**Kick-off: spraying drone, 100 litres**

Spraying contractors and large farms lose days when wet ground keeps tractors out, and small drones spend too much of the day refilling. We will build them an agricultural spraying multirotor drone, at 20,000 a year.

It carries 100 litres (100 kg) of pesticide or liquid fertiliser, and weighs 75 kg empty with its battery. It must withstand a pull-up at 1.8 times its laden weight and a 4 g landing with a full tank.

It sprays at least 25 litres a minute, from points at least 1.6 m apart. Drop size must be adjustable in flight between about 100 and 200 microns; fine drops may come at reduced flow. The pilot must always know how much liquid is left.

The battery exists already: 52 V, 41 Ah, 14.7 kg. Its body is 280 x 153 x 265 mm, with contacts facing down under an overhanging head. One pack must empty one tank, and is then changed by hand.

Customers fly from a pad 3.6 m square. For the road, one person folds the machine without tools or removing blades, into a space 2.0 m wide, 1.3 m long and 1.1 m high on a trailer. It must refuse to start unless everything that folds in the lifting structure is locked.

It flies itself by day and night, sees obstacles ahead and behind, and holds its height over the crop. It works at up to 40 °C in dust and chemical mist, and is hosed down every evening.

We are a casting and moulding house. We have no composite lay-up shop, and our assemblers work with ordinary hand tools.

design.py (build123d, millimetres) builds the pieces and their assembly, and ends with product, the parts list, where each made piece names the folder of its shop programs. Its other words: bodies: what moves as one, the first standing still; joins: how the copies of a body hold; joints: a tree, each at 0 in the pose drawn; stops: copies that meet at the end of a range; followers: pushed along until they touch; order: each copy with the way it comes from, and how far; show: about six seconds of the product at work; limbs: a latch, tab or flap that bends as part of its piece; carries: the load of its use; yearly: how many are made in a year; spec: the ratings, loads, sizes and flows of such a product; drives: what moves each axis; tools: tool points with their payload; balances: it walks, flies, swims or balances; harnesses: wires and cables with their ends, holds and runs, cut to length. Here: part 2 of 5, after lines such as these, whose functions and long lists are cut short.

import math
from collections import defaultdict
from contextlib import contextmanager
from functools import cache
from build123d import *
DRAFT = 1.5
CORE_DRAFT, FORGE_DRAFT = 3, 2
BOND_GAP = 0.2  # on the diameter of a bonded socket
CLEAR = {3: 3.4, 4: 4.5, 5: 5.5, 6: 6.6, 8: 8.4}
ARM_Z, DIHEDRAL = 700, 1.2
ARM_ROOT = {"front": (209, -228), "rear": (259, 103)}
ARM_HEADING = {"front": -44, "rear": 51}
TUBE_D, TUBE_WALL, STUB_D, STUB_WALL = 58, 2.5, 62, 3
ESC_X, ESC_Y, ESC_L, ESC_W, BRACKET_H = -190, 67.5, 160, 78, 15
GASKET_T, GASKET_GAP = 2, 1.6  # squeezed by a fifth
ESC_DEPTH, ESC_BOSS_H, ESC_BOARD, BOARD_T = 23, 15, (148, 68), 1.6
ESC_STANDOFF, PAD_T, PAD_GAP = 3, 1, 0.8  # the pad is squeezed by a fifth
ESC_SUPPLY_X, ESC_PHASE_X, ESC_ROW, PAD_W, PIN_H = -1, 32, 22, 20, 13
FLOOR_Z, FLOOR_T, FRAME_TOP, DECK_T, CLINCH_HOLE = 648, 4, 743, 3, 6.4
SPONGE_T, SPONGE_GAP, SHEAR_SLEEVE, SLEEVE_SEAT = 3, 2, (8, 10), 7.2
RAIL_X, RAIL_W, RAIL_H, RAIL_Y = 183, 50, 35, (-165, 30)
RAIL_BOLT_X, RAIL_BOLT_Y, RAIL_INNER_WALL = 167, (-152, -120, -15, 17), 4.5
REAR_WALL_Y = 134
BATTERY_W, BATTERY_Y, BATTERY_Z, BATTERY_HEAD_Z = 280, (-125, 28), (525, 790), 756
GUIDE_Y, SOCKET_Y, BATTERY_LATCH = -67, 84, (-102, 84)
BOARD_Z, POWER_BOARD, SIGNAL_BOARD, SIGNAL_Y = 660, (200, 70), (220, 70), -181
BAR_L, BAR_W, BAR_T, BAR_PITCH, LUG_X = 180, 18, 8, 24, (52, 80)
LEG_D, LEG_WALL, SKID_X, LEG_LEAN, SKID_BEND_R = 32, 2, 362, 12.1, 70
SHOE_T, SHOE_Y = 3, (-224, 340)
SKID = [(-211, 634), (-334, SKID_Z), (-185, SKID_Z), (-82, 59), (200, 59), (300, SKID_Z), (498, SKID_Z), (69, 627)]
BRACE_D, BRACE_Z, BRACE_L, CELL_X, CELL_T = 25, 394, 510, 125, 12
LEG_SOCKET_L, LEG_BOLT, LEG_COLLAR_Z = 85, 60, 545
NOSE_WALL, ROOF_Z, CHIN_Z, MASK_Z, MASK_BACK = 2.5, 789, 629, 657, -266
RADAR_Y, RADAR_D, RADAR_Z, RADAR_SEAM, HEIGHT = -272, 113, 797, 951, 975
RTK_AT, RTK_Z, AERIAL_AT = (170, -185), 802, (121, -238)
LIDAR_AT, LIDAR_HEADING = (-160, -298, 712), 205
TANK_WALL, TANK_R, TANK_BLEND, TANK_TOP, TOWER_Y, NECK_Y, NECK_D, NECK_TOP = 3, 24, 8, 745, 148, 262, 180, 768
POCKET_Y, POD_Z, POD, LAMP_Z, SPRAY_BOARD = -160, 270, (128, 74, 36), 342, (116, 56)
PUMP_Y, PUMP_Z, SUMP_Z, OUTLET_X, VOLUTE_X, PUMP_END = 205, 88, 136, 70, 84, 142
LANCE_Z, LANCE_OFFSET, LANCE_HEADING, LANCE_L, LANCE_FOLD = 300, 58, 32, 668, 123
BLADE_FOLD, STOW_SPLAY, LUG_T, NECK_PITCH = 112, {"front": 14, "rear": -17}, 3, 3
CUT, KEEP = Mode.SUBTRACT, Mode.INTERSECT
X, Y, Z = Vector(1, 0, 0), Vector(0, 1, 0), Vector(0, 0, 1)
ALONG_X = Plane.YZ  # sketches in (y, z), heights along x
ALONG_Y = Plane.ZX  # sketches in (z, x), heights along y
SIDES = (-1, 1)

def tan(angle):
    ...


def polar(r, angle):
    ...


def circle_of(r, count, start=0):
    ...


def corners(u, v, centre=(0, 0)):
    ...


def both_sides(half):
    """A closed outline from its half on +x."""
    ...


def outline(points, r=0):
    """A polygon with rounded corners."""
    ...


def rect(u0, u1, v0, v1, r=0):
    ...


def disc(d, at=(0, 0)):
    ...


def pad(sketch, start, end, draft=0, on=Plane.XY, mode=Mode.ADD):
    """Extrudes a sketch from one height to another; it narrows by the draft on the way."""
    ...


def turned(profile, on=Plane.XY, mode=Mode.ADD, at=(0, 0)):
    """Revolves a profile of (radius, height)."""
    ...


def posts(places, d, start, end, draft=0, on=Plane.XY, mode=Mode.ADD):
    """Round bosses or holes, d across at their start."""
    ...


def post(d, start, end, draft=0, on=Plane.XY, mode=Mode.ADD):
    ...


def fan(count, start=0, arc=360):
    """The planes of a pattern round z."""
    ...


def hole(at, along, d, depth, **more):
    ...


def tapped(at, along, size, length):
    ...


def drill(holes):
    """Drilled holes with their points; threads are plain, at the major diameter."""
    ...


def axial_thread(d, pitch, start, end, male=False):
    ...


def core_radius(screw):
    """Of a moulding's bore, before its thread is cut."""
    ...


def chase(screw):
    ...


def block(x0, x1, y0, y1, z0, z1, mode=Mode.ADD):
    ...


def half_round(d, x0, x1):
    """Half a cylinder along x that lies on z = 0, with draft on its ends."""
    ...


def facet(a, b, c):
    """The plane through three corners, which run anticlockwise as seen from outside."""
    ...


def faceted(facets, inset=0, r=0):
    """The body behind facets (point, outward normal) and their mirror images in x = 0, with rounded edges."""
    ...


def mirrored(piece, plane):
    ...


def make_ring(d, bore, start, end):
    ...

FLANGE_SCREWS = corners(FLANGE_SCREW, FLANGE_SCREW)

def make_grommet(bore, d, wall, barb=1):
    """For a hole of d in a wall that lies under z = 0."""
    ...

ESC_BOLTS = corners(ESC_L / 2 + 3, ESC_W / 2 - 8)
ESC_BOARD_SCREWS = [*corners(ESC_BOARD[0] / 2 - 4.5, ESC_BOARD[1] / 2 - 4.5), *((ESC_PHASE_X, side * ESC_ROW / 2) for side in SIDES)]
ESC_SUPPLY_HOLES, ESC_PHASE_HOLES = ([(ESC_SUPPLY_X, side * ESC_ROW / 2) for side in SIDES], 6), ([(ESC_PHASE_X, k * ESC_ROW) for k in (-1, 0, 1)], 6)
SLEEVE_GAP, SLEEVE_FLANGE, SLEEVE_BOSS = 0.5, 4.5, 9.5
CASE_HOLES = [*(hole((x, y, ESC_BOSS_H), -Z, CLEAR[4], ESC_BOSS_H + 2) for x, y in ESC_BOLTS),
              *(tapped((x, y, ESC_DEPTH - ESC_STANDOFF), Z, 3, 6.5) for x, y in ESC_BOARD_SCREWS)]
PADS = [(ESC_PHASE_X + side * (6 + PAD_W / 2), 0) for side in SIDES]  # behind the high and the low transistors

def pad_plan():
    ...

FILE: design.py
def make_controller_case(machined=True):
    roof = ESC_DEPTH + 2.5
    with BuildPart() as part:
        pad(outline(corners(ESC_L / 2, ESC_W / 2), 6), 0, roof, 2)
        posts(ESC_BOLTS, 10, 0, ESC_BOSS_H, 2)
        pad(rect(-62, 62, -1.3, 1.3), roof, roof + 8, CORE_DRAFT, [Plane((0, ESC_ROW / 3 * (k - 4.5), 0)) for k in range(10)])
        pad(outline(corners(ESC_L / 2 - 2.5, ESC_W / 2 - 2.5), 4), 0, ESC_DEPTH, 2.2, mode=CUT)
        pad(pad_plan(), ESC_DEPTH, ESC_DEPTH - ESC_STANDOFF + PAD_GAP, 5, [Plane((*at, 0)) for at in PADS])
        posts(ESC_BOARD_SCREWS, 7, ESC_DEPTH, ESC_DEPTH - ESC_STANDOFF, 10)
        posts(ESC_BOARD_SCREWS, 8, roof, roof + 8, CORE_DRAFT)
        if machined:
            drill(CASE_HOLES)
    return part.part


def make_controller_gasket():
    with BuildPart() as part:
        pad(outline(corners(ESC_L / 2 + 1.3, ESC_W / 2), 6), 0, GASKET_T)
        pad(outline(corners(ESC_L / 2 + 4.5, ESC_W / 2 - 12.9), 1.5), 0, GASKET_T)  # tongues between the bracket's stops
        pad(outline(corners(ESC_L / 2 - 3.5, ESC_W / 2 - 3.5), 4), 0, GASKET_T, mode=CUT)
    return part.part


def make_thermal_pad():
    with BuildPart() as part:
        pad(pad_plan(), 0, PAD_T)
    return part.part


def make_board(size, screws, *holes):
    """holes: (places, diameter) for heavy wires and pegs."""
    with BuildPart() as part:
        pad(outline(corners(size[0] / 2, size[1] / 2)), 0, BOARD_T)
        for places, d in ((screws, 3.2), *holes):
            posts(places, d, 0, BOARD_T, mode=CUT)
    return part.part


def make_controller_board():
    """At 112 A it loses 55 W, which leave through 430 filled vias, the pads and the fins: the transistors reach 76 C on a 40 C day,
    and 125 C after ten seconds at 225 A. Its capacitors are rated for 72 A of ripple, and see 56 A in hover."""
    return make_board(ESC_BOARD, ESC_BOARD_SCREWS, ESC_SUPPLY_HOLES, ESC_PHASE_HOLES)


# ---------------------------------------------------------------- landing gear
def handed(point, side):
    x, *rest = point
    return Vector(side * x, *rest)


def skid_point(y, z):
    return Vector(SKID_X - (z - LEG_D / 2) * tan(LEG_LEAN), y, z)


SKID_PATH = [skid_point(*corner) for corner in SKID]
LEG_TOP = {"front": SKID_PATH[0], "rear": SKID_PATH[-1]}
LEG_DOWN = {"front": (SKID_PATH[1] - SKID_PATH[0]).normalized(), "rear": (SKID_PATH[-2] - SKID_PATH[-1]).normalized()}


def on_leg(end, z, side=1):
    return handed(LEG_TOP[end] + LEG_DOWN[end] * ((z - LEG_TOP[end].Z) / LEG_DOWN[end].Z), side)


def leg_frame(end, z, side=1):
    """z runs down the leg, x level across it."""
    down = handed(LEG_DOWN[end], side)
    return Plane(on_leg(end, z, side), x_dir=down.cross(Z), z_dir=down)


def leg_seat(end, side=1):
    """The level face under the frame on which a leg's socket sits."""
    return Plane(on_leg(end, FLOOR_Z, side), x_dir=leg_frame(end, FLOOR_Z, side).x_dir, z_dir=Z)


def tee_frame(side=1):
    """x runs outward along the brace, y up the plane of both front legs."""
    return Plane(on_leg("front", BRACE_Z, side), x_dir=X * side, z_dir=LEG_DOWN["front"].cross(X) * side)


def across(plane, z, d):
    return hole(plane.from_local_coords((-LEG_D / 2, 0, z)), plane.x_dir, d, LEG_D + 1)


LEG_SCREWS, LEG_SEAT, LEG_FLANGE_T, BOLT_BOSS = corners(31, 19), (40, 31), 6, 21
BRACKET_BOLTS, TEE_BOLTS = (-26, 26), (0, -46)
SKID_HOLES = [*(across(leg_frame(end, FLOOR_Z), LEG_BOLT, CLEAR[5]) for end in LEG_TOP),
              *(across(leg_frame("rear", LANCE_Z), z, CLEAR[5]) for z in BRACKET_BOLTS),
              hole(tee_frame().offset(LEG_D / 2).origin, -tee_frame().z_dir, CLEAR[5], LEG_D + 1)]


@cache
def make_right_skid():
    with BuildPart() as part:
        with BuildLine() as path:
            FilletPolyline(*SKID_PATH, radius=SKID_BEND_R)
        with BuildSketch(Plane(LEG_TOP["front"], z_dir=LEG_DOWN["front"])):
            Circle(LEG_D / 2)
            Circle(LEG_D / 2 - LEG_WALL, mode=CUT)
        sweep(path=path.wire())
        drill(SKID_HOLES)
    return part.part


def make_left_skid():
    return mirrored(make_right_skid(), Plane.YZ)


def make_skid_shoe():
    with BuildPart() as part:
        add(half_round(LEG_D + 2 * SHOE_T, -23, 23))
        post(LEG_D, -30, 30, on=ALONG_X, mode=CUT)
        block(-30, 30, -30, 30, 0, SLEEVE_GAP, CUT)
    return part.part


def socket_seat(end):
    return Plane(leg_frame(end, FLOOR_Z).location.inverse() * leg_seat(end).location)


def socket_floor(end):
    return (LEG_TOP[end] - on_leg(end, FLOOR_Z)).length


def leg_socket_holes(end):
    seat = socket_seat(end)
    return [hole((-BOLT_BOSS - 1, 0, LEG_BOLT), X, CLEAR[5], 2 * BOLT_BOSS + 3),
            *(hole(seat.from_local_coords(at), -seat.z_dir, CLEAR[6], LEG_FLANGE_T + 1) for at in LEG_SCREWS)]


def make_leg_socket(end, machined=True):
    """z runs down the leg; the flange lies aslant, and its edges are drawn along the leg."""
    seat, r, floor = socket_seat(end), (LEG_D + BOND_GAP) / 2, socket_floor(end)
    with BuildPart() as part:
        pad(outline(corners(LEG_SEAT[0] + 1.5, LEG_SEAT[1] * abs(seat.z_dir.Z) + 2.5), 8), -30, 40, 2)
        split(bisect_by=seat.offset(-LEG_FLANGE_T))
        post(LEG_D + 10.4, -30, LEG_SOCKET_L, 1)
        pad(outline(both_sides([(BOLT_BOSS - 0.5, -7.5), (BOLT_BOSS + 1.45, -5.5), (BOLT_BOSS + 1.45, 5.5), (BOLT_BOSS - 0.5, 7.5)])), -30, LEG_BOLT + 10, 1)
        split(bisect_by=seat, keep=Keep.BOTTOM)
        wall = [(r, floor), (r, LEG_SOCKET_L - 0.8)] if machined else [(r - 1.7, floor), (r - 0.3, LEG_SOCKET_L - 1.1)]
        turned([(0, -30), (r - 1, -30), (r - 3, floor), *wall, (r + 0.8, LEG_SOCKET_L), (0, LEG_SOCKET_L)], mode=CUT)
        if machined:
            drill(leg_socket_holes(end))
    return part.part


BRACE_AT = on_leg("front", BRACE_Z)
BRACE_HOLES = [hole(Vector(side * (BRACE_AT.X + TEE_BOLTS[1]), 0, 0) + tee_frame().z_dir * BRACE_D / 2, -tee_frame().z_dir, CLEAR[5], BRACE_D + 1) for side in SIDES]


def make_cross_brace():
    with BuildPart() as part:
        add(ALONG_X * make_ring(BRACE_D, BRACE_D - 4, -BRACE_L / 2, BRACE_L / 2))
        drill(BRACE_HOLES)
    return part.part


TEE_LEG = Rot(0, 0, 90 + math.degrees(math.asin(LEG_DOWN["front"].X)))


def tee_bores():
    with BuildPart(mode=Mode.PRIVATE) as part:
        post(LEG_D, -150, 150, on=Plane(TEE_LEG * ALONG_X.location))
        post(BRACE_D, -150, 0, on=ALONG_X)
    return part.part


@cache
def make_tee_half_a():
    bolts = [(x, 0) for x in TEE_BOLTS]
    with BuildPart() as part:
        add(TEE_LEG * half_round(LEG_D + 6, -46, 46))
        add(half_round(BRACE_D + 6, -64, 0))
        pad(outline([(-60, -13), (-8, -45), (-23, 39), (-60, 13)], 2), 0, 4, 2)
        posts(bolts, 13, 0, BOLT_BOSS - 1, 2)
        posts(bolts[1:], 20, BOLT_BOSS - 4.5, 30, mode=CUT)
        block(-99, 99, -99, 99, 0, SLEEVE_GAP, CUT)
        add(tee_bores(), mode=CUT)
        posts(bolts, CLEAR[5], 0, 30, mode=CUT)
    return part.part


def make_tee_half_b():
    return mirrored(make_tee_half_a(), Plane.XY)


CELL_SCREWS, CLAMP_H = [(x, y) for x in (-21, 0, 21) for y in (-21, 21)], BRACE_D / 2 + 3.5


def make_cell_clamp():
    with BuildPart() as part:
        add(half_round(BRACE_D + 6, -29, 29))
        pad(rect(-29, 29, -26.5, 26.5, 3), 0, 4, 2)
        posts(CELL_SCREWS, 10.5, 0, CLAMP_H, 1)
        block(-99, 99, -99, 99, 0, 0.3, CUT)
        post(BRACE_D, -40, 40, on=ALONG_X, mode=CUT)
        posts(CELL_SCREWS, 5, 0, CLAMP_H, 0.8, mode=CUT)
    return part.part


def make_load_cell():
    """Its rim is screwed to the airframe and its middle to the tank"""
    with BuildPart() as part:
        pad(rect(-28, 28, -27, 27, 5), 0, CELL_T - 1)
        post(28, 0, CELL_T)
        turned([(0, 0), (7.5, 0), (7.5, 8.5), (4.2, 8.5), (4.2, CELL_T), (0, CELL_T)], mode=CUT)
        posts(CELL_SCREWS, 4, 0, CELL_T, mode=CUT)
    return part.part


PIN_CELL_SCREWS, CELL_PIN_D, CELL_PIN_L, CELL_GAP = corners(21, 21), 20, 24, 4
TANK_SCREW_WAY, TANK_SCREW_SEAT, CELL_WALL = 11, 6.5, 5.3


def make_pin_load_cell():
    """The tank slides on to the pins of two of these, which bear 490 N each at rest and 1.9 kN in a landing at 4 g.
    A screw through each pin keeps it there"""
    r, tip = CELL_PIN_D / 2, CELL_T + CELL_PIN_L
    with BuildPart() as part:
        pad(rect(-28, 28, -27, 27, 5), 0, CELL_T - 1)
        turned([(0, 0), (14, 0), (14, CELL_T), (r, CELL_T), (r, tip - 3), (r - 2, tip), (0, tip)])
        posts(PIN_CELL_SCREWS, CLEAR[4], 0, CELL_T, mode=CUT)
        post(CLEAR[6], 0, tip, mode=CUT)
        post(TANK_SCREW_WAY, 0, TANK_SCREW_SEAT, mode=CUT)
    return part.part


# ---------------------------------------------------------------- frame
FLOOR_TOP, WALL_TOP, DECK_TOP = FLOOR_Z + FLOOR_T, FRAME_TOP - SPONGE_GAP, FRAME_TOP + DECK_T


def root_frame(end, side=1):
    """On the frame's face, x outward along the arm."""
    heading = ARM_HEADING[end] if side > 0 else 180 - ARM_HEADING[end]
    return Pos(handed((*ARM_ROOT[end], ARM_Z), side)) * Rot(0, 0, heading) * Rot(0, -DIHEDRAL, 0)


def spot(frame, x=0, y=0, z=0):
    return (frame * Pos(x, y, z)).position


def way_of(frame, direction):
    return spot(frame, *direction) - frame.position


def frame_plan(end):
    a, b = (tuple(spot(root_frame(end), 0, y, FLOOR_Z - ARM_Z))[:2] for y in (-46, 46))
    if end == "front":
        return both_sides([(142, -228), a, b, (217, -105), (149, -105), (143, -135)])
    return both_sides([(145, 38), (149, -30), (217, -30), a, (b[0] - (REAR_WALL_Y - b[1]) * tan(ARM_HEADING[end]), REAR_WALL_Y)])


def inset(points, by):
    """A polygon whose edges have moved in."""
    moved = []
    for before, here, after in zip([points[-1], *points], points, [*points[1:], points[0]]):
        n1, n2 = (Z.cross(Vector(q) - Vector(p)).normalized() for p, q in ((before, here), (here, after)))
        moved.append(tuple(Vector(here) + (n1 + n2) * (by / (1 + n1.dot(n2))))[:2])
    return moved


def pairs(*places):
    return [(side * x, *rest) for x, *rest in places for side in SIDES]


FRAME_WALL, ROOT_WALL, ROOT_DRAFT = 6.2, 8.9, 0.6  # at the floor; they thin upward by the draft
DECK_SCREWS = {"front": pairs((122, -143), (218, -165)), "rear": pairs((112, 46), (70, 126))}
DECK_BOLTS = {"front": pairs((171, -256), (156, -241), (238, -190), (224, -144)), "rear": pairs((290, 67), (277, 50), (218, 125.5), (197, 125.5))}
SIGNAL_SCREWS = [(x, y) for x in (-105, 0, 105) for y in (-30, 30)]
POWER_SCREWS, SPRAY_OUTLET = [*corners(95, 30), (0, -30), (0, 30)], (16, -28.5)
BOARD_POSTS = {"front": [(x, SIGNAL_Y + y) for x, y in SIGNAL_SCREWS], "rear": [(x, SOCKET_Y + y) for x, y in POWER_SCREWS]}
SHELF = both_sides([(66, -350), (155, -262), (155, -226)])
MASK_SCREWS, MASK_SCREW_Z = pairs((60, -349), (146, -266)), 668
CHIN_SCREWS = pairs((42, -338), (88, -250))
MODULE_AT = {"Avionics module": (0, -308), "Radio module": (0, -255)}
MODULE_EARS = pairs((52, 0))
LIDAR_FRAME = Pos(*LIDAR_AT) * Rot(0, 0, LIDAR_HEADING)
LIDAR_FEET = [(-50, -8), (-50, 14)]
SHELF_SCREWS = [*((x + u, y + v) for x, y in MODULE_AT.values() for u, v in MODULE_EARS), *(tuple(spot(LIDAR_FRAME, *at))[:2] for at in LIDAR_FEET)]
CAMERA_LEAD, CAMERA_HOLE, TRUNK_HOLE, AFT_HOLE, DETECTOR_WAY, NOSE_WAY = (0, -341.5), 12, (140, -182), (165, 108), 21, 112


def root_wall(z):
    return ROOT_WALL - (z - FLOOR_Z) * tan(DIHEDRAL) - (z - FLOOR_TOP) * tan(ROOT_DRAFT)


def rear_cell_frame(side):
    """On the rear wall, z toward the tank."""
    return Pos(side * CELL_X, REAR_WALL_Y, FLOOR_Z) * Rot(DIHEDRAL, 0, 0) * Pos(0, 0, 32) * Rot(-90, 0, 0)


def frame_holes(end):
    holes = [tapped((x, y, z), -Z, size, length) for places, z, size, length in ((DECK_BOLTS, FRAME_TOP, 6, 22), (DECK_SCREWS, FRAME_TOP, 4, 12), (BOARD_POSTS, BOARD_Z, 3, 8))
             for x, y in places[end]]
    holes += [hole((x, y, FRAME_TOP), -Z, SHEAR_SLEEVE[0], SLEEVE_SEAT) for x, y in DECK_BOLTS[end]]
    for side in SIDES:
        root, seat = root_frame(end, side), leg_seat(end, side)
        holes += [hole(spot(root, 0, y, z), way_of(root, -X), CLEAR[6], 9) for y, z in FLANGE_SCREWS]
        holes += [hole(spot(root), way_of(root, -X), 25, 9), hole(spot(root, 0, 0, DETECTOR_WAY), way_of(root, -X), 8, 9)]
        holes += [tapped(seat.from_local_coords(at), Z, 6, 12.5) for at in LEG_SCREWS]
        holes += [hole((side * RAIL_BOLT_X, y, FLOOR_Z), Z, CLEAR[8], 6) for y in RAIL_BOLT_Y if (y < -60) == (end == "front")]
        if end == "rear":
            cell = rear_cell_frame(side)
            holes += [tapped(spot(cell, x, y), way_of(cell, -Z), 4, 10.5) for x, y in PIN_CELL_SCREWS]
            holes.append(hole(spot(cell), way_of(cell, -Z), TANK_SCREW_WAY, 7))
            holes.append(hole(handed((*AFT_HOLE, FLOOR_Z), side), Z, 16, 6))
    if end == "front":
        holes += [tapped((x, y, FLOOR_TOP), -Z, 3, 6) for x, y in SHELF_SCREWS]
        holes += [tapped((x, y, FLOOR_Z), Z, 6, 7) for x, y in pairs(AERIAL_AT)]
        holes += [hole((x, y, FLOOR_TOP), -Z, CLEAR[3], 6) for x, y in CHIN_SCREWS]
        holes += [tapped((x, y, MASK_SCREW_Z), Y, 3, 11) for x, y in MASK_SCREWS]
        holes += [hole((*CAMERA_LEAD, FLOOR_TOP), -Z, CAMERA_HOLE, 6), *(hole((x, y, FLOOR_TOP), -Z, 16, 6) for x, y in pairs(TRUNK_HOLE))]
    return holes


def make_end_frame(end, machined=True):
    """A tray whose walls lean in by the arms' dihedral. Its floor is the lower chord of the frame, and four towers at each arm hand the thrust to the deck."""
    plan = frame_plan(end)
    with BuildPart() as part:
        pad(outline(plan), FLOOR_Z, WALL_TOP, DIHEDRAL)
        pad(outline(inset(plan, FRAME_WALL - (WALL_TOP - FLOOR_TOP) * tan(1))), WALL_TOP, FLOOR_TOP, 1, mode=CUT)
        for side in SIDES:
            seat = leg_seat(end, side)
            pad(outline(corners(LEG_SEAT[0] + 1, LEG_SEAT[1] + 1), 9), 0, FLOOR_T, 3, seat)
            posts(LEG_SCREWS, 13, 1, 10, CORE_DRAFT, seat)
            pad(outline([tuple(spot(root_frame(end, side), x, y, FLOOR_Z - ARM_Z))[:2] for x, y in corners(ROOT_WALL / 2 - 1.25, 44, (-ROOT_WALL / 2 - 1.25, 0))]),
                FLOOR_TOP, WALL_TOP, ROOT_DRAFT)
            pad(rect(side * RAIL_X - RAIL_W / 2 - 1.9, side * RAIL_X + RAIL_W / 2 + 1.9, -116, -19), FRAME_TOP, FLOOR_TOP, 1, mode=CUT)
        pad(outline(corners(4.25, 6), 1), FLOOR_TOP, FRAME_TOP, 0.55, [Plane((x, y, 0)) for x, y in DECK_SCREWS[end]])
        posts(BOARD_POSTS[end], 7.5, FLOOR_TOP, BOARD_Z, CORE_DRAFT)
        pad(outline(circle_of(8.7, 8, 22.5)), FLOOR_Z, FRAME_TOP, 1, [Plane((x, y, 0)) for x, y in DECK_BOLTS[end]])
        if end == "front":  # the shelf inside the nose
            pad(outline(SHELF, 4), FLOOR_Z, FLOOR_TOP, 3)
            pad(rect(-NOSE_WAY, NOSE_WAY, -240, -215), FRAME_TOP, 676, 3, mode=CUT)
            for x, y in MASK_SCREWS:
                pad(rect(x - 4.5, x + 4.5, y - 0.3, y + 8, 2), FLOOR_TOP, MASK_SCREW_Z + 6, DRAFT)
        else:  # ribs behind the load cells
            pad(outline(corners(4.25, 5.5), 1), FLOOR_TOP, WALL_TOP, 0.55, [Plane((side * CELL_X + x, REAR_WALL_Y - 8.5, 0)) for side in SIDES for x, _ in PIN_CELL_SCREWS[:2]])
        for side in SIDES:
            posts(LEG_SCREWS, 4.8, 0, 8.5, CORE_DRAFT, leg_seat(end, side), CUT)
        posts(DECK_BOLTS[end], 10, FLOOR_Z, FRAME_TOP - 28, 1.3, mode=CUT)
        posts(DECK_BOLTS[end], 4.8, FRAME_TOP, FRAME_TOP - 21, 2.3, mode=CUT)
        if machined:
            drill(frame_holes(end))
    return part.part


SOCKET_HALF, SOCKET_FLOAT, SOCKET_SCREWS = 22, 1.5, corners(24, 31.5)
DETENT_R, LATCH_FREE = 16, -90


def deck_outline():
    """One plate round the battery's bay: the frame's upper chord, into which each arm presses up to 8.9 kN through four shear sleeves."""
    front, rear = (inset(frame_plan(end), 1) for end in ("front", "rear"))
    bolts, bay_x = sum(DECK_BOLTS.values(), []), RAIL_X - RAIL_W / 2 - 2
    with BuildSketch() as plan:
        add(outline(both_sides([*front[:4], *rear[2:5]]), 5))
        with Locations(*bolts):
            Circle(9.5)
        add(outline(both_sides([front[5], (bay_x, front[4][1]), (bay_x, rear[1][1]), rear[0]]), 5), mode=CUT)
        add(outline(corners(SOCKET_HALF + SOCKET_FLOAT, SOCKET_HALF + SOCKET_FLOAT, (0, SOCKET_Y)), 4), mode=CUT)
        for places, d in ((bolts, SHEAR_SLEEVE[0]), (sum(DECK_SCREWS.values(), []), CLEAR[4]), (pairs(RTK_AT), 16), ([BATTERY_LATCH], CLINCH_HOLE),
                          ([(x, SOCKET_Y + y) for x, y in SOCKET_SCREWS], 5 + 2 * SOCKET_FLOAT),
                          ([Vector(BATTERY_LATCH) + Vector(polar(-DETENT_R, angle)) for angle in (0, LATCH_FREE)], 4)):
            with Locations(*places):
                Circle(d / 2, mode=CUT)
    return plan.sketch.face()


def make_deck():
    with BuildPart() as part:
        pad(deck_outline(), 0, DECK_T)
    return part.part


def deck_gasket_outline(end):
    """A sheet of closed-cell sponge under the deck. It seals on a tray's walls, round its towers and on the battery socket's flange"""
    plan = Face(deck_outline().outer_wire()) & outline(inset(frame_plan(end), -6))
    with BuildSketch(mode=Mode.PRIVATE) as sheet:
        add(plan)
        add([Face(rim) for rim in deck_outline().inner_wires() if rim.length > 22], mode=CUT)
        with Locations(*DECK_BOLTS[end]):
            RegularPolygon(6.9, 8, rotation=22.5, mode=CUT)
        with Locations(*DECK_SCREWS[end]):
            Rectangle(6.8, 10.3, mode=CUT)
        with Locations(BATTERY_LATCH):
            Circle(5, mode=CUT)
        add(rect(-NOSE_WAY, NOSE_WAY, -260, -155, 8), mode=CUT)  # the front tray opens into the nose
    return sheet.sketch.faces().sort_by(SortBy.AREA)[-1]


def make_deck_gasket(end):
    with BuildPart() as part:
        pad(deck_gasket_outline(end), 0, SPONGE_T)
    return part.part


def make_shear_sleeve():
    d, length = SHEAR_SLEEVE
    with BuildPart() as part:
        pad((disc(d) - disc(d - 1.5) - rect(0, d, -0.3, 0.3)).face(), 0, length)
    return part.part


def make_wall_plug():
    """Shuts the way to a tank screw from inside the rear tray"""
    r = TANK_SCREW_WAY / 2
    with BuildPart() as part:
        turned([(0, -4.5), (r - 0.5, -4.5), (r + 0.3, -3.5), (r + 0.3, 0), (r + 2, 0), (r + 2, 2), (0, 2)])
    return part.part


def make_rail_seal():
    """Straddles both rails on a tray's end wall, and plugs the notch above them"""
    w, rails, top = RAIL_W / 2, 2 * RAIL_H, WALL_TOP - FLOOR_TOP
    with BuildPart() as part:
        pad(rect(-w - 6, w + 6, 0, top), 0, 3)
        pad(rect(-w - 1.9, w + 1.9, rails - 4, top), 0, -3, 2)
        for level in (0, 1):
            pad(rect(-w, w, level * RAIL_H, (level + 1) * RAIL_H, 3), -3, 3, mode=CUT)
        block(1.5 - w, w - 1.5, 0, rails - 4, -3, 3, CUT)
    return part.part


RAIL_HOLES = [*(hole((RAIL_BOLT_X - RAIL_X, y, RAIL_H / 2), -Z, CLEAR[8], RAIL_H + 1) for y in RAIL_BOLT_Y),
              hole((-RAIL_W / 2, GUIDE_Y, 0), X, 3.1, RAIL_INNER_WALL + 1)]


def rail_section():
    """Two chambers: a narrow one with thick walls that bears the bolts, and a cable way."""
    web, h, w = RAIL_BOLT_X - RAIL_X + 4.5, RAIL_H / 2 - 2.5, RAIL_W / 2
    with BuildSketch(mode=Mode.PRIVATE) as section:
        add(outline(corners(RAIL_H / 2, w), 3))
        add([rect(-h, h, RAIL_INNER_WALL - w, web, 1), rect(-h, h, web + 2.5, w - 2, 1)], mode=CUT)
    return section.sketch.face()


def make_side_rail():
    with BuildPart() as part:
        pad(rail_section(), *RAIL_Y, on=ALONG_Y)
        drill(RAIL_HOLES)
    return part.part


GUIDE_DEPTH = RAIL_X - RAIL_W / 2 - BATTERY_W / 2 - 1


def make_battery_guide():
    """A channel on the rails for the battery's rib, flared at the top"""
    with BuildPart() as part:
        pad(rect(-RAIL_H, RAIL_H, -22, 22, 3), 0, 3, 2)
        for side in SIDES:
            face = [(0.2 - RAIL_H, 10.1), (RAIL_H - 11, 10.1), (RAIL_H - 0.2, 14)]
            pad(outline([*((x, side * y) for x, y in face), *((x, side * (y + 3.2)) for x, y in reversed(face))]), 3, GUIDE_DEPTH, 0.8)
            for x in (-20, 0, 20):
                pad(rect(x - 1.2, x + 1.2, *sorted((side * 12, side * 21))), 3, GUIDE_DEPTH - 6, 1)
        posts(pairs((RAIL_H / 2, 0)), CLEAR[4], 0, 3, mode=CUT)
    return part.part


RAIL_TOP, LEDGE_Z = FLOOR_TOP + 2 * RAIL_H, 764
BLADES = [(-16, 17.5), (-8, 17.5), (0, 8), (8, 17.5), (16, 17.5)]  # y and half the width: two for each pole, and the data tongue between them


def make_battery():
    half, (y0, y1), (z0, z1) = BATTERY_W / 2, BATTERY_Y, BATTERY_Z
    with BuildPart() as part:
        block(-half, half, y0, y1, z0, z1)
        fillet(part.edges(), 12)
        pad(rect(-70, 70, 0, SOCKET_Y + 28, 10), BATTERY_HEAD_Z, z1)
        block(-86, 86, SOCKET_Y - 15, SOCKET_Y + 15, BATTERY_HEAD_Z, LEDGE_Z)
        pad(Pos(GUIDE_Y, 0) * outline(both_sides([(5, z0 + 30), (10, z0 + 50), (10, RAIL_TOP)])), -half - 10, half + 10, on=ALONG_X)
        block(-half - 14, half + 14, GUIDE_Y - 20, GUIDE_Y + 20, RAIL_TOP, RAIL_TOP + 14)
        pad(rect(z1 - 30, z1 + 40, -85, 85, 18), -60, -36, on=ALONG_Y)
        pad(rect(z1, z1 + 25, -66, 66, 8), -60, -36, on=ALONG_Y, mode=CUT)
        block(-6, 6, y0, y0 + 5, z0, z0 + 110, CUT)
        for y, wide in BLADES:
            block(-wide - 0.5, wide + 0.5, SOCKET_Y + y - 1.52, SOCKET_Y + y + 1.52, BATTERY_HEAD_Z, BATTERY_HEAD_Z + 19, CUT)
    return part.part


BAR_TOP, SOCKET_FOOT_X, BRAID_T, BRAID_H = BOARD_Z + BOARD_T + BAR_T, 38, 4, 40
BAR_HOLES = [tapped((x, 0, BAR_T), -Z, 6, BAR_T + 2) for x, in pairs((SOCKET_FOOT_X,), *((x,) for x in LUG_X))]

def make_battery_socket():
    """Hangs under the deck on four shoulder screws, floats 1.5 each way on its copper braids, and is drawn into line by its pointed blades."""
    top, tip = BATTERY_HEAD_Z - 2, BATTERY_HEAD_Z + 18
    braid = [(0, 44), (BRAID_T, 44), (BRAID_T, 30), (12, 20), (BRAID_H, 20), (BRAID_H, 20 - BRAID_T), (10, 20 - BRAID_T), (0, 28.5)]
    with BuildPart() as part:
        pad(outline(corners(SOCKET_HALF, SOCKET_HALF), 4), BAR_TOP + BRAID_H, top)
        pad(outline(corners(32, 39), 5), WALL_TOP - 9, WALL_TOP)
        for side, y in corners(1, BAR_PITCH / 2):
            pad(outline([(BAR_TOP + z, side * x) for z, x in braid]), y - 8, y + 8, on=ALONG_Y)
        for y, wide in BLADES:
            block(-wide, wide, y - 1.5, y + 1.5, top, tip - 5)
            pad(rect(-wide, wide, y - 1.5, y + 1.5), tip - 5, tip, 15)
        posts(corners(SOCKET_FOOT_X, BAR_PITCH / 2), CLEAR[6], BAR_TOP, BAR_TOP + BRAID_T, mode=CUT)
        posts(SOCKET_SCREWS, 4, WALL_TOP, WALL_TOP - 7.5, mode=CUT)
    return part.part


def make_socket_screw():
    grip = DECK_TOP - WALL_TOP
    with BuildPart() as part:
        turned([(0, -6), (2, -6), (2, 0), (2.5, 0), (2.5, grip), (6.5, grip), (6.5, grip + 2), (6, grip + 2.5), (0, grip + 2.5)])
        pad(hexagon(2.5), grip + 2.5, grip + 0.5, mode=CUT)
    return part.part


def make_busbar():
    with BuildPart() as part:
        block(-BAR_L / 2, BAR_L / 2, -BAR_W / 2, BAR_W / 2, 0, BAR_T)
        drill(BAR_HOLES)
    return part.part


LATCH_RISE, LATCH_SWING = LEDGE_Z + 0.2 - DECK_TOP, [-128, 50]


def make_clinch_nut():
    with BuildPart() as part:
        turned([(2.5, -4), (4.4, -4), (4.4, 0), (CLINCH_HOLE / 2, 0), (CLINCH_HOLE / 2, 1.4), (2.5, 1.4)])
    return part.part


def make_battery_latch():
    """A turn button that swings over the battery's ledge. A sprung ball under it drops into the deck at shut and at open."""
    with BuildPart() as part:
        pad(outline([(-72, -8), (0, -13), (29, -9), (29, 9), (0, 13), (-72, 8)], 5), LATCH_RISE + 15, LATCH_RISE, 2)
        post(20, LATCH_RISE, 0, 1)
        posts([(-DETENT_R, 0)], 10.4, LATCH_RISE, 0.2, 1)
        pad(outline([(-69, -5.3), (0, -10), (26, -6.4), (26, 6.4), (0, 10), (-69, 5.3)], 2.5), LATCH_RISE + 15, LATCH_RISE + 3.5, 2, mode=CUT)
        post(14, LATCH_RISE + 3.5, 3.5, 1, mode=CUT)
        post(5.2, 0, 4, mode=CUT)
        turned([(0, 0), (2.97, 0), (2.97, 7.2), (2, 7.2), (2.3, LATCH_RISE + 3.5), (0, LATCH_RISE + 3.5)], mode=CUT, at=(-DETENT_R, 0))
    return part.part


def make_detent_sleeve():
    with BuildPart() as part:
        turned([(2.53, 0.2), (3, 0.2), (3, 7.2), (0, 7.2), (0, 6.7), (2.53, 6.7)])
    return part.part


def make_detent_ball():
    with BuildPart() as part:
        with Locations((0, 0, 1.5)):
            Sphere(2.5)
    return part.part


def make_power_board():
    return make_board(POWER_BOARD, POWER_SCREWS, ([(SPRAY_OUTLET[0] + 3.6 * side, SPRAY_OUTLET[1]) for side in SIDES], 4.5))  # XT60


def make_signal_board():
    return make_board(SIGNAL_BOARD, SIGNAL_SCREWS)


# ---------------------------------------------------------------- nose
BROW, JAW, TEMPLE = (45, -392, 723), (75, -370, MASK_Z), (90, -336, 784)
NOSE = [facet(BROW, handed(BROW, -1), JAW), facet(BROW, TEMPLE, handed(BROW, -1)), facet(BROW, JAW, (186, -256, 750)),
        facet(TEMPLE, (186, -256, 751), (112, -217, ROOF_Z)), facet(JAW, (56, -361, CHIN_Z), (186, -264, MASK_Z)),
        ((0, 0, ROOF_Z), (0, 0, 1)), ((0, 0, CHIN_Z), (0, 0, -1)), ((0, -151, DECK_TOP), (0, 1, 0.3)), ((180, -266, DECK_TOP), (1, -0.03, 0.05))]
ROOF_SEAM = Plane((0, MASK_BACK, DECK_TOP), x_dir=X, z_dir=(0, 0.5, 1))
CHIN_SEAM = Plane((0, JAW[1], MASK_Z - 1), x_dir=X, z_dir=(0, -0.015, 1))
CHIN_BACK = [((0, -196, FLOOR_Z), (0, 1, -0.5)), ((172, 0, FLOOR_Z), (1, 0, -0.9))]
MASK_BOSS_L = 20


@cache
def nose_skin(wall=0):
    return faceted(NOSE, wall, 4)


def scanner_window():
    with BuildPart(mode=Mode.PRIVATE) as part:
        pad(rect(682, 742, -240, -115, 5), MASK_BACK, -350, 1, ALONG_Y)
    return part.part


def make_nose_mask():
    with BuildPart() as part:
        add(nose_skin())
        with BuildPart(mode=CUT):
            add(nose_skin(NOSE_WALL))
            for x, y in MASK_SCREWS:
                posts([(MASK_SCREW_Z, x)], 10.5, y - 50, y, 1, ALONG_Y, CUT)
            pad(rect(683, 741, -118, -113), -345, -308, 1, ALONG_Y, CUT)
        split(bisect_by=ROOF_SEAM.offset(-0.2), keep=Keep.BOTTOM)
        split(bisect_by=CHIN_SEAM.offset(0.2))
        block(-300, 300, MASK_BACK, 0, 600, 900, CUT)
        add(scanner_window(), mode=CUT)
        for x, y in MASK_SCREWS:
            turned([(0, y), (1.95, y), (1.7, y - MASK_BOSS_L), (3.1, y - MASK_BOSS_L), (3.6, y - 50), (0, y - 50)], ALONG_Y, CUT, (MASK_SCREW_Z, x))
    return part.part


RADAR_SCREWS, RTK_SCREWS = circle_of(38, 4, 45), circle_of(13, 2, 90)


def make_nose_roof():
    with BuildPart() as part:
        add(nose_skin())
        turned([(0, 778), (RADAR_D / 2 + 7, 778), (RADAR_D / 2 + 1, RADAR_Z), (0, RADAR_Z)], at=(0, RADAR_Y))
        for at in pairs(RTK_AT):
            turned([(0, DECK_TOP), (30, DECK_TOP), (27, RTK_Z - 5), (22, RTK_Z), (0, RTK_Z)], at=at)
        for side in SIDES:
            pad(outline(corners(8, 12, (side * 122, -148)), 4), DECK_TOP, DECK_TOP + NOSE_WALL)
            pad(outline([(side * x, y) for x, y in ((186, -196), (226, -172), (222, -156), (180, -170))], 4), DECK_TOP, DECK_TOP + NOSE_WALL)
        add(nose_skin(NOSE_WALL), mode=CUT)
        turned([(0, 776), (RADAR_D / 2 + 4.9, 776), (RADAR_D / 2 - 0.9, RADAR_Z - NOSE_WALL), (0, RADAR_Z - NOSE_WALL)], mode=CUT, at=(0, RADAR_Y))
        for at in pairs(RTK_AT):
            turned([(0, DECK_TOP), (27.5, DECK_TOP), (24.6, RTK_Z - 6), (21, RTK_Z - NOSE_WALL), (0, RTK_Z - NOSE_WALL)], mode=CUT, at=at)
            posts(RTK_SCREWS, CLEAR[3], RTK_Z - 3, RTK_Z, on=Plane((*at, 0)), mode=CUT)
        split(bisect_by=ROOF_SEAM)
        split(bisect_by=Plane.XY.offset(DECK_TOP))
        posts(pairs(RTK_AT), 12, RTK_Z - 3, RTK_Z, mode=CUT)
        posts([(0, RADAR_Y)], 30, RADAR_Z - 3, RADAR_Z, mode=CUT)
        posts(RADAR_SCREWS, CLEAR[4], RADAR_Z - 3, RADAR_Z, on=Plane((0, RADAR_Y, 0)), mode=CUT)
        posts(DECK_SCREWS["front"], CLEAR[4], DECK_TOP, DECK_TOP + 3, mode=CUT)
    return part.part


CAMERA_SCREWS, CAMERA_Y = pairs((24, -328)), -332


def chin_step():
    """Where the chin's rim drops to pass under the frame."""
    with BuildPart(mode=Mode.PRIVATE) as part:
        pad(rect(-300, 300, MASK_BACK - 6, 0), 670, FLOOR_Z, 10)
    return part.part


def make_nose_chin():
    with BuildPart() as part:
        add(faceted([*NOSE, *CHIN_BACK], 0, 4))
        add(faceted([*NOSE, *CHIN_BACK], NOSE_WALL, 4), mode=CUT)
        split(bisect_by=CHIN_SEAM, keep=Keep.BOTTOM)
        add(chin_step(), mode=CUT)
        posts(CHIN_SCREWS, 7, CHIN_Z + 1, FLOOR_Z, 1)
        posts(CHIN_SCREWS, 2.4, FLOOR_Z, CHIN_Z + 3, 0.5, mode=CUT)
        for places, d in ((pairs(AERIAL_AT), 12), ([CAMERA_LEAD], CAMERA_HOLE), (CAMERA_SCREWS, CLEAR[3])):
            posts(places, d, CHIN_Z, CHIN_Z + 4, mode=CUT)
    return part.part


def make_pilot_camera():
    """Hangs under the chin, with its lens between two cheeks and a guard below."""
    with BuildPart() as part:
        pad(rect(-40, 40, -22, 26, 8), 0, -34, 10)
        block(-24, 24, -30, -8, -30, -4, CUT)
        pad(rect(-38, 38, -28, 20, 8), -34, -38)
        turned([(0, -8), (13, -8), (13, -22), (9, -24), (5, -26.5), (0, -27)], ALONG_Y, at=(-17, 0))
        posts([(-24, x) for x in (-29, 29)], 5.5, -12, -19.5, 4, ALONG_Y)
        posts([(x, y - CAMERA_Y) for x, y in CAMERA_SCREWS], 3, 0, -8, mode=CUT)
    return part.part


RADAR_THREAD, RADAR_TOP_R, LENS_Z = 108, RADAR_D / 2 - 2.5, 961
LENS_HOLES = [hole((*polar(RADAR_TOP_R, angle), LENS_Z), (*polar(-1, angle), 0), 12, 6) for angle in range(45, 360, 90)]


SHELL_THREAD = axial_thread(RADAR_THREAD, 1.5, RADAR_Z, RADAR_Z + 9)


def make_radar_shell(machined=True):
    r, bore = RADAR_D / 2, core_radius(SHELL_THREAD)
    with BuildPart() as part:
        turned([(bore + 0.08, RADAR_Z), (r, RADAR_Z), (RADAR_TOP_R, RADAR_SEAM), (RADAR_TOP_R - 1.3, RADAR_SEAM), (RADAR_TOP_R - 1.35, RADAR_SEAM + 2.5),
                (RADAR_TOP_R - 2.6, RADAR_SEAM + 2.5)])
        if machined:
            chase(SHELL_THREAD)
    return part.part


def make_radar_cap(machined=True):
    r = RADAR_TOP_R
    with BuildPart() as part:
        turned([(r - 1.3, RADAR_SEAM), (r, RADAR_SEAM), (r - 0.5, HEIGHT - 8), (r - 6, HEIGHT), (0, HEIGHT), (0, HEIGHT - 2.4), (r - 7.3, HEIGHT - 2.4),
                (r - 2.9, HEIGHT - 8.8), (r - 2.6, RADAR_SEAM + 2.5), (r - 1.35, RADAR_SEAM + 2.5)])
        if machined:
            drill(LENS_HOLES)
    return part.part


def make_vision_lens():
    with BuildPart() as part:
        turned([(0, -9), (5.95, -9), (5.95, 0), (4, 1.3), (0, 2)])
    return part.part


def make_radar():
    with BuildPart() as part:
        post(RADAR_THREAD, 0, 8)
        post(70, 8, 30)
        pad(rect(-42, 42, -16, 16, 5), 30, 148)
        post(89, 148, 172)
        posts(RADAR_SCREWS, 4, 0, 8, mode=CUT)
    return part.part


def make_satellite_antenna():
    with BuildPart() as part:
        turned([(0, 0), (20.5, 0), (19.5, 29), (17.5, 31), (0, 31)])
        posts(RTK_SCREWS, 3, 0, 8, mode=CUT)
    return part.part


BEZEL_SCREWS, BEZEL_FACE, BEZEL_HEEL = corners(21, 22), 6.5, -30
CHEEK = Plane(LIDAR_FRAME.inverse() * Plane(handed(NOSE[2][0], -1), z_dir=handed(NOSE[2][1], -1)).offset(0.2).location)


def bezel_room():
    return loft([ALONG_X.offset(-42) * rect(-31.8, 51.5, -31.8, 31.8, 4), ALONG_X.offset(BEZEL_FACE - 2.2) * rect(-28, 26.5, -29.4, 29.4, 4)], ruled=True, mode=Mode.PRIVATE)


def make_scanner_bezel():
    """A hood on the scanner's face that closes its window. Like the nose's seams it is bedded in sealant, which is left out"""
    with BuildPart() as part:
        loft([ALONG_X.offset(-42) * rect(-35, 54, -34, 34, 6), ALONG_X.offset(BEZEL_FACE) * rect(-33, 28, -31.5, 31.5, 6)], ruled=True)
        add(bezel_room(), mode=CUT)
        split(bisect_by=CHEEK)
        split(bisect_by=ALONG_X.offset(BEZEL_HEEL))
        posts(BEZEL_SCREWS, 7, BEZEL_FACE - 2, 0, 1, ALONG_X)
        post(49.2, 0, BEZEL_FACE, on=ALONG_X, mode=CUT)
        posts(BEZEL_SCREWS, CLEAR[3] + 0.2, 0, BEZEL_FACE - 2.2, 1, ALONG_X, CUT)
        posts(BEZEL_SCREWS, CLEAR[3], 0, BEZEL_FACE, on=ALONG_X, mode=CUT)
    return part.part


def make_laser_scanner():
    """Looks along +x, and stands on its own foot."""
    foot = FLOOR_TOP - LIDAR_AT[2]
    with BuildPart() as part:
        pad(outline(corners(26, 27), 4), -40, 0, on=ALONG_X)
        turned([(0, 0), (25, 0), (23.5, 12), (0, 12)], ALONG_X)
        block(-44, -40, -14, 20, foot, 0)
        block(-55, -40, -14, 20, foot, foot + 3)
        posts(LIDAR_FEET, CLEAR[3], foot, foot + 3, mode=CUT)
        posts(BEZEL_SCREWS, 3, 0, -11, on=ALONG_X, mode=CUT)
    return part.part


def make_scanner_dome():
    with BuildPart() as part:
        with Locations((16, 0, 0)):
            Sphere(22)
        split(bisect_by=ALONG_X.offset(12))
    return part.part


def make_module(depth, height):
    with BuildPart() as part:
        pad(outline(corners(46, depth / 2), 5), 0, height, 2)
        pad(outline(corners(57, 6), 4), 0, 3)
        for k in range(-4, 5):
            block(8 * k - 1, 8 * k + 1, 5 - depth / 2, depth / 2 - 5, height, height + 3)
        posts(MODULE_EARS, CLEAR[3], 0, 3, mode=CUT)
    return part.part


def make_rod_aerial():
    with BuildPart() as part:
        turned([(0, 6), (3, 6), (3, 0), (5.5, 0), (5.5, -24), (4.5, -26), (4.5, -99), (3, -101), (0, -101)])
    return part.part


AERIAL_SADDLE_X, AERIAL_SADDLE_H = 78, 46


def make_aerial_saddle():
    """Carries a rod aerial under a rear stub."""
    with BuildPart() as part:
        pad(rect(-24, 24, -17, 17, 10), -24, -AERIAL_SADDLE_H, 16)
        post(STUB_D + 0.1, -40, 40, on=ALONG_X, mode=CUT)
        post(6, -AERIAL_SADDLE_H, 8 - AERIAL_SADDLE_H, mode=CUT)
    return part.part


# ---------------------------------------------------------------- tank
BOSS_FLANGE, SOCKET_FLANGE, PORT_THREAD, GAUGE_DOWN, TANK_BACK = 3, 4, 26, 34, 415
BELLY_FRONT = BRACE_AT.Y + CLAMP_H + CELL_T + BOSS_FLANGE
TOWER_FRONT = rear_cell_frame(1) * Pos(0, 0, CELL_T + CELL_GAP + SOCKET_FLANGE)
BELLY = [((0, BELLY_FRONT, 0), (0, -1, 0)), ((0, BELLY_FRONT, 345), (0, -1, -0.35)), ((0, BELLY_FRONT, 478), (0, -1, 0.6)),
         ((0, -115, 514), (0, -0.01, 1)), ((252, NECK_Y, 0), (1, -0.02, 0)), ((246, 0, 420), (1, -0.02, 0.42)),
         ((205, BELLY_FRONT, 0), (1, -0.9, 0)), ((0, -205, 276), (0, -0.3, -1)), ((245, NECK_Y, 243), (0.33, -0.04, -1)), ((0, NECK_Y + 10, 0), (0, 1, 0))]
TOWER = [(tuple(TOWER_FRONT.position), tuple(way_of(TOWER_FRONT, -Z))), ((212, TOWER_Y, 0), (1, -0.6, 0)), ((257, NECK_Y, 0), (1, -0.03, 0)),
         ((257, NECK_Y + 8, 0), (1, 0.8, 0)), ((0, TANK_BACK, 0), (0, 1, 0)), ((0, NECK_Y, TANK_TOP), (0, -0.03, 1)), ((0, NECK_Y, TANK_TOP), (0, 0.03, 1)),
         ((245, NECK_Y, 237), (0.33, -0.04, -1)), ((245, NECK_Y + 5, 237), (0.33, 0.45, -1))]
SUMP = [((0, PUMP_Y, SUMP_Z), (0, -0.02, -1)), ((42, NECK_Y, SUMP_Z), (1, -0.02, -0.32)), ((0, 20, 196), (0, -0.6, -1)),
        ((0, NECK_Y + 16, SUMP_Z), (0, 1, -0.4)), ((0, 0, 290), (0, 0, 1))]
POCKET = [((0, POCKET_Y, 0), (0, 1, 0)), ((76, POCKET_Y, 0), (1, 0.08, 0)), ((0, POCKET_Y, 384), (0, 0.08, 1)), ((0, -400, 0), (0, -1, 0)), ((0, 0, 100), (0, 0, -1))]
SCOOP = [((0, -115, 492), (0, 0.01, -1)), ((56, -115, 500), (1, 0.03, -0.6)), ((0, 132, 502), (0, 1, -0.6)), ((0, -400, 0), (0, -1, 0)), ((0, 0, 540), (0, 0, 1))]
BACK_SCOOP = [((0, 401, 0), (0, -1, 0)), ((50, 401, 0), (1, -0.6, 0)), ((0, 401, 560), (0, -0.6, 1)), ((0, 401, 340), (0, -0.6, -1)), ((0, 460, 0), (0, 1, 0))]
POD_FRAME = Plane((0, POCKET_Y - BOSS_FLANGE, POD_Z), x_dir=X, z_dir=-Y).location  # z runs forward, y up
POD_MOUNTS = pairs((50, 62))
SUMP_FRAME = Pos(0, PUMP_Y, SUMP_Z) * Rot(-math.degrees(math.atan(0.02)), 0, 0)


def front_cell_frame(side):
    """On the brace's clamp, z toward the tank."""
    return Pos(side * CELL_X, BRACE_AT.Y + CLAMP_H, BRACE_Z) * Rot(-90, 0, 0)


CELL_FRAMES = [front_cell_frame(side) for side in SIDES]
TANK_SOCKETS = [rear_cell_frame(side) * Pos(0, 0, CELL_T + CELL_GAP + SOCKET_FLANGE) for side in SIDES]
TAIL_FRAME, TAIL_SCREWS = Plane((0, TANK_BACK + 2, 620), x_dir=X, z_dir=Y).location, pairs((42, 0))  # of the rear radar
TANK_BOSSES = [*(cell * Pos(0, 0, CELL_T + BOSS_FLANGE) for cell in CELL_FRAMES), *(POD_FRAME * Pos(x, y, -BOSS_FLANGE) * Rot(180, 0, 0) for x, y in POD_MOUNTS)]
GAUGE_BOSSES = [Plane(SUMP[2][0], x_dir=X, z_dir=-Vector(SUMP[2][1])).location * Pos(side * 14, GAUGE_DOWN) for side in SIDES]
GAUGE_BOSSES += [TAIL_FRAME * Pos(x, y, -2) * Rot(180, 0, 0) for x, y in TAIL_SCREWS]
TANK_HOLES = [*(hole(spot(boss), way_of(boss, Z), d, TANK_WALL + 2) for bosses, d in ((TANK_BOSSES, 22), (GAUGE_BOSSES, 10), ([SUMP_FRAME], 25)) for boss in bosses),
              *(hole(spot(boss), way_of(boss, Z), 40, TANK_WALL + 2, flat=True) for boss in TANK_SOCKETS)]
TIE_MOUNT_H, RADAR_CABLE_Z = 4.5, 636  # the rear radar's cable passes above the lower rotor


def on_facet(facet, near, along, side=1):
    """A place on the tank: x along a cable, z out of the wall."""
    wall = Plane(handed(facet[0], side), z_dir=handed(facet[1], side))
    at, ahead = (handed(point, side).project_to_plane(wall) for point in (near, Vector(near) + along))
    return Plane(at, x_dir=ahead - at, z_dir=wall.z_dir).location


TIE_MOUNTS = {"back": on_facet(TOWER[3], (200, 341, RADAR_CABLE_Z), -Y), "tower": on_facet(TOWER[1], (239, 193, RADAR_CABLE_Z), -Y),
              "front": on_facet(BELLY[0], (0, BELLY_FRONT, 440), Z),
              **{("belly", side): on_facet(BELLY[7], (80, -39, 226), Y, side) for side in SIDES},
              **{("flank", side): on_facet(TOWER[7], (199, 245, 222), (1, 0.3, 0.3), side) for side in SIDES},
              **{("hose", side): on_facet(TOWER[8], (170, 300, 227), (1, 0, 0.3), side) for side in SIDES}}


def creases(body):
    """The edges at which two faces meet at an angle."""
    normals = defaultdict(list)
    for face in body.faces():
        for edge in face.edges():
            normals[edge].append(face.normal_at(edge @ 0.5))
    return [edge for edge, pair in normals.items() if pair[0].get_angle(pair[-1]) > 2]


@cache
def tank_body(wall=0):
    with BuildPart() as part:
        add(faceted(TOWER, wall, TANK_R))
        for facets, r in ((BELLY, TANK_R), (SUMP, 18)):
            add(faceted(facets, wall, r))
            fillet(creases(part.part), TANK_BLEND + wall)
        for facets in (POCKET, SCOOP, BACK_SCOOP):  # the scoops stiffen the belly's top under the battery, and the back
            add(faceted(facets, -wall, 10), mode=CUT)
        fillet(creases(part.part), TANK_BLEND - wall)
        posts([(0, NECK_Y)], NECK_D - 2 * wall, TANK_TOP - 20, NECK_TOP)
        fillet([edge for edge in creases(part.part) if edge.center().Z < NECK_TOP - 1], 3 + wall)
    return part.part


def make_tank():
    with BuildPart() as part:
        add(tank_body())
        add(tank_body(TANK_WALL), mode=CUT)
        drill(TANK_HOLES)
    return part.part


def make_weld_boss():
    """A closed spin-weld boss with an M8 insert"""
    with BuildPart() as part:
        turned([(4, -BOSS_FLANGE), (15, -BOSS_FLANGE), (15, 0), (11, 0), (11, 13), (0, 13), (0, 11), (4, 11)])
    return part.part


def make_tie_mount():
    """Welded on the tank's closed wall; a 4.8 mm cable tie passes under its bridge"""
    with BuildPart() as part:
        pad(outline(corners(10, 8), 3), 0, 1.5)
        pad(outline(corners(5, 6)), 1.5, TIE_MOUNT_H)
        pad(outline(corners(2.6, 6)), 1.5, 3, mode=CUT)
    return part.part


INSERT_Z, INSERT_D, INSERT_L, INSERT_THREAD = CELL_PIN_L - CELL_GAP - SOCKET_FLANGE, 11, 15, 13


def make_socket_insert():
    """Closed at its far end. The load pin's tip is screwed against its face"""
    with BuildPart() as part:
        post(INSERT_D, INSERT_Z, INSERT_Z + INSERT_L)
        add(make_ring(INSERT_D, INSERT_D - 2, INSERT_Z + 6, INSERT_Z + 9), mode=CUT)
        post(6, INSERT_Z, INSERT_Z + INSERT_THREAD, mode=CUT)
    return part.part


def make_tank_socket():
    """A closed spin-weld cup whose bush lies in the plane of the wall; its wide flange shears the wall with 6 MPa at 4 g"""
    floor, end, r = INSERT_Z + 1, INSERT_Z + INSERT_L, INSERT_D / 2
    with BuildPart() as part:
        turned([(16.1, -SOCKET_FLANGE), (35, -SOCKET_FLANGE), (34.8, 0), (20, 0), (19.6, 14), (15.5, 16), (15.3, floor + 3), (r + 3, floor + 3), (r + 2.6, end + 3),
                (0, end + 3), (0, end), (r - 1, end), (r - 1, floor), (12.1, floor), (12.2, 12), (15.9, 12)])
        add(make_socket_insert(), mode=CUT)
    return part.part


def make_rear_radar():
    with BuildPart() as part:
        pad(outline(corners(34, 26), 7), 0, 22, 4)
        pad(outline(corners(49, 7), 5), 0, 3)
        posts(TAIL_SCREWS, CLEAR[4], 0, 3, mode=CUT)
    return part.part


def make_gauge_boss():
    """The empty-tank gauge that hangs inside on a pair of these is left out, as load cells and flow meters tell the same"""
    with BuildPart() as part:
        turned([(2, -2), (8, -2), (8, 0), (5, 0), (5, 9), (0, 9), (0, 6), (2, 6)])
    return part.part


OUTLET_H, OUTLET_SCREWS = 11, corners(14, 18.5)


def make_tank_outlet():
    with BuildPart() as part:
        turned([(10, -OUTLET_H), (28, -OUTLET_H), (28, 0), (12.5, 0), (12.5, TANK_WALL), (10, TANK_WALL)])
        posts(OUTLET_SCREWS, 4, -OUTLET_H, -1.5, mode=CUT)
    return part.part


CAP_SKIRT, CAP_SEAL, SEAL_T, CAP_VENT = 19, 2, 2.5, (-62, 10)
VENT_BORE = 8
CAP_THREAD = axial_thread(NECK_D + 18, NECK_PITCH, -CAP_SKIRT, -4)


def make_neck_ring():
    """Welded on the tank's neck, under the cap"""
    return make_ring(CAP_THREAD["d"], NECK_D + 0.2, -CAP_SKIRT, -4.5)


def make_tank_cap(machined=True):
    r, bore, top = NECK_D / 2, core_radius(CAP_THREAD), CAP_SEAL + 3
    with BuildPart() as part:
        turned([(bore + 0.2, -CAP_SKIRT), (r + 12, -CAP_SKIRT), (r + 11.3, top - 2), (r + 9, top), (0, top), (0, CAP_SEAL), (bore, CAP_SEAL)])
        pad(rect(r + 10, r + 13.5, -3, 3, 1), -CAP_SKIRT, top - 4, 1.5, fan(24))
        posts([CAP_VENT], 12, CAP_SEAL, top, mode=CUT)
        if machined:
            chase(CAP_THREAD)
    return part.part


def make_cap_seal():
    return make_ring(2 * core_radius(CAP_THREAD) + 0.8, NECK_D - 14, CAP_SEAL - SEAL_T, CAP_SEAL)


POD_SCREWS, SPRAY_SCREWS, LAMP_SCREWS = corners(51, POD[1] / 2 + 3), corners(53.5, 23.5), pairs((20, LAMP_Z - POD_Z))
POD_PLATE, POD_BOARD_Z, POD_PORT_Z, POD_RIM, POD_WALL = 3, 9, 15, 30, 3
POD_PORTS, SPRAY_SUPPLY_HOLES, PORT_SOCKET_Y = [-40, -24, -8, 8, 24, 40], ([(46.5, 10.25), (46.5, 17.75)], 2.8), -3
LID_Z, GROUND_RADAR_Y = POD_RIM + GASKET_GAP, -53
GROUND_RADAR_SCREWS = pairs((22, GROUND_RADAR_Y))
GLAND_HOLE = {4: 8, 5.7: 10, 10: 14}  # by cable


def pod_port(along, z, out):
    """On the outside of the tray's wall."""
    wall = abs(out.dot(Vector(POD))) / 2 - z * tan(1)
    return Plane(out * wall + (Y if out.X else X) * along + Z * z, z_dir=out).location


GLANDS = {**{k: (pod_port(x, POD_PORT_Z, -Y), 5.7 if abs(x) > 10 else 4) for k, x in enumerate(POD_PORTS)},
          "ground radar": (pod_port(9, POD_PORT_Z + 1, -X), 4), "lamp": (pod_port(22, POD_PORT_Z + 1, -X), 4), "trunk": (pod_port(-16, 20, X), 10)}
POD_HOLES = [hole(spot(port), way_of(port, -Z), GLAND_HOLE[d], POD_WALL + 1) for port, d in GLANDS.values()]


def pod_plan(inside=0):
    return outline(corners(POD[0] / 2 - inside, POD[1] / 2 - inside), 8 - inside)


def make_spray_module_base(machined=True):
    """A sealed tray for the board, on a plate that also carries the lamp. Each cable enters through a grommet that grips it."""
    w, h = POD[0] / 2, POD[1] / 2
    with BuildPart() as part:
        pad(rect(-w, w, -h, 98, 8), 0, POD_PLATE, 2)
        pad(pod_plan(), 0, POD_RIM, 1)
        pad(outline(corners(3.8, 4), 2), 0, POD_RIM, 1, [Plane((x, y, 0)) for x, y in POD_SCREWS])
        pad(pod_plan(POD_WALL), POD_RIM, POD_PLATE, 1, mode=CUT)
        posts(POD_SCREWS, 6, POD_RIM, LID_Z, 1)  # the cover stops on these
        posts(SPRAY_SCREWS, 6.5, POD_PLATE, POD_BOARD_Z, 1)
        posts(SPRAY_SCREWS, 2.3, POD_BOARD_Z, 1.6, 0.5, mode=CUT)
        posts(POD_SCREWS, 2.4, LID_Z, LID_Z - 10, 0.5, mode=CUT)
        posts(POD_SCREWS, 4.6, 0, LID_Z - 12, 1, mode=CUT)
        posts(POD_MOUNTS, CLEAR[8], 0, POD_PLATE, mode=CUT)
        posts(LAMP_SCREWS, CLEAR[4], 0, POD_PLATE, mode=CUT)
        if machined:
            drill(POD_HOLES)
    return part.part


def make_sealing_grommet(cable_d):
    """Its hole squeezes it by a seventh."""
    return make_grommet(cable_d, GLAND_HOLE[cable_d] + 0.7, POD_WALL, 0.55)


def make_spray_module_gasket():
    with BuildPart() as part:
        pad((pod_plan(0.1) - pod_plan(4.1)).face(), 0, GASKET_T)
        pad(outline(corners(2.5, 3), 1), 0, GASKET_T, on=[Plane((x - math.copysign(5.6, x), y - math.copysign(1.2, y), 0)) for x, y in POD_SCREWS])  # tabs between the stops
    return part.part


def make_spray_module_cover():
    """Its apron carries the ground radar."""
    top = POD_PLATE + POD[2]
    with BuildPart() as part:
        pad(pod_plan(0.4), LID_Z, top, 2)
        chamfer(part.edges().group_by(Axis.Z)[-1], 2)
        pad(outline(corners(4.5, 4.5), 2), LID_Z, LID_Z + 3, 2, [Plane((x, y, 0)) for x, y in POD_SCREWS])
        pad(rect(-33, 33, GROUND_RADAR_Y - 14, -30, 6), LID_Z, LID_Z + 3, 2)
        for y in range(-20, 21, 10):
            pad(rect(-48, 48, y - 1, y + 1), top, top + 1.5, 5)
        pad(pod_plan(POD_WALL), LID_Z, top - 2.5, 2, mode=CUT)
        posts([*POD_SCREWS, *GROUND_RADAR_SCREWS], CLEAR[3], LID_Z, LID_Z + 3, mode=CUT)
    return part.part


def make_ground_radar():
    """Measures the height over the crop through its underside; two cameras look ahead."""
    with BuildPart() as part:
        pad(outline(corners(33, 14, (0, GROUND_RADAR_Y)), 6), 0, 26, 3)
        for at in pairs((15, GROUND_RADAR_Y)):
            turned([(0, 26), (10.5, 26), (10, 31), (8, 31), (7.5, 28), (0, 29.5)], at=at)
        posts(GROUND_RADAR_SCREWS, 3, 0, 7, mode=CUT)
    return part.part


def make_spray_board():
    return make_board(SPRAY_BOARD, SPRAY_SCREWS, SPRAY_SUPPLY_HOLES, ([(x, PORT_SOCKET_Y - 5.8) for x in POD_PORTS if abs(x) > 10], 3))


LAMP_DEPTH, LAMP_CELLS = 54, [(x, y) for x in (-24, -8, 8, 24) for y in (-8, 8)]


def make_lamp():
    with BuildPart() as part:
        pad(rect(-39, 39, -23, 23, 7), 0, LAMP_DEPTH)
        posts(LAMP_CELLS, 13, LAMP_DEPTH, LAMP_DEPTH - 3, mode=CUT)
        block(-33, 33, -16, 16, LAMP_DEPTH - 4, LAMP_DEPTH - 3, CUT)
        posts([(x, 0) for x, _ in LAMP_SCREWS], 4, 0, 9, mode=CUT)
    return part.part
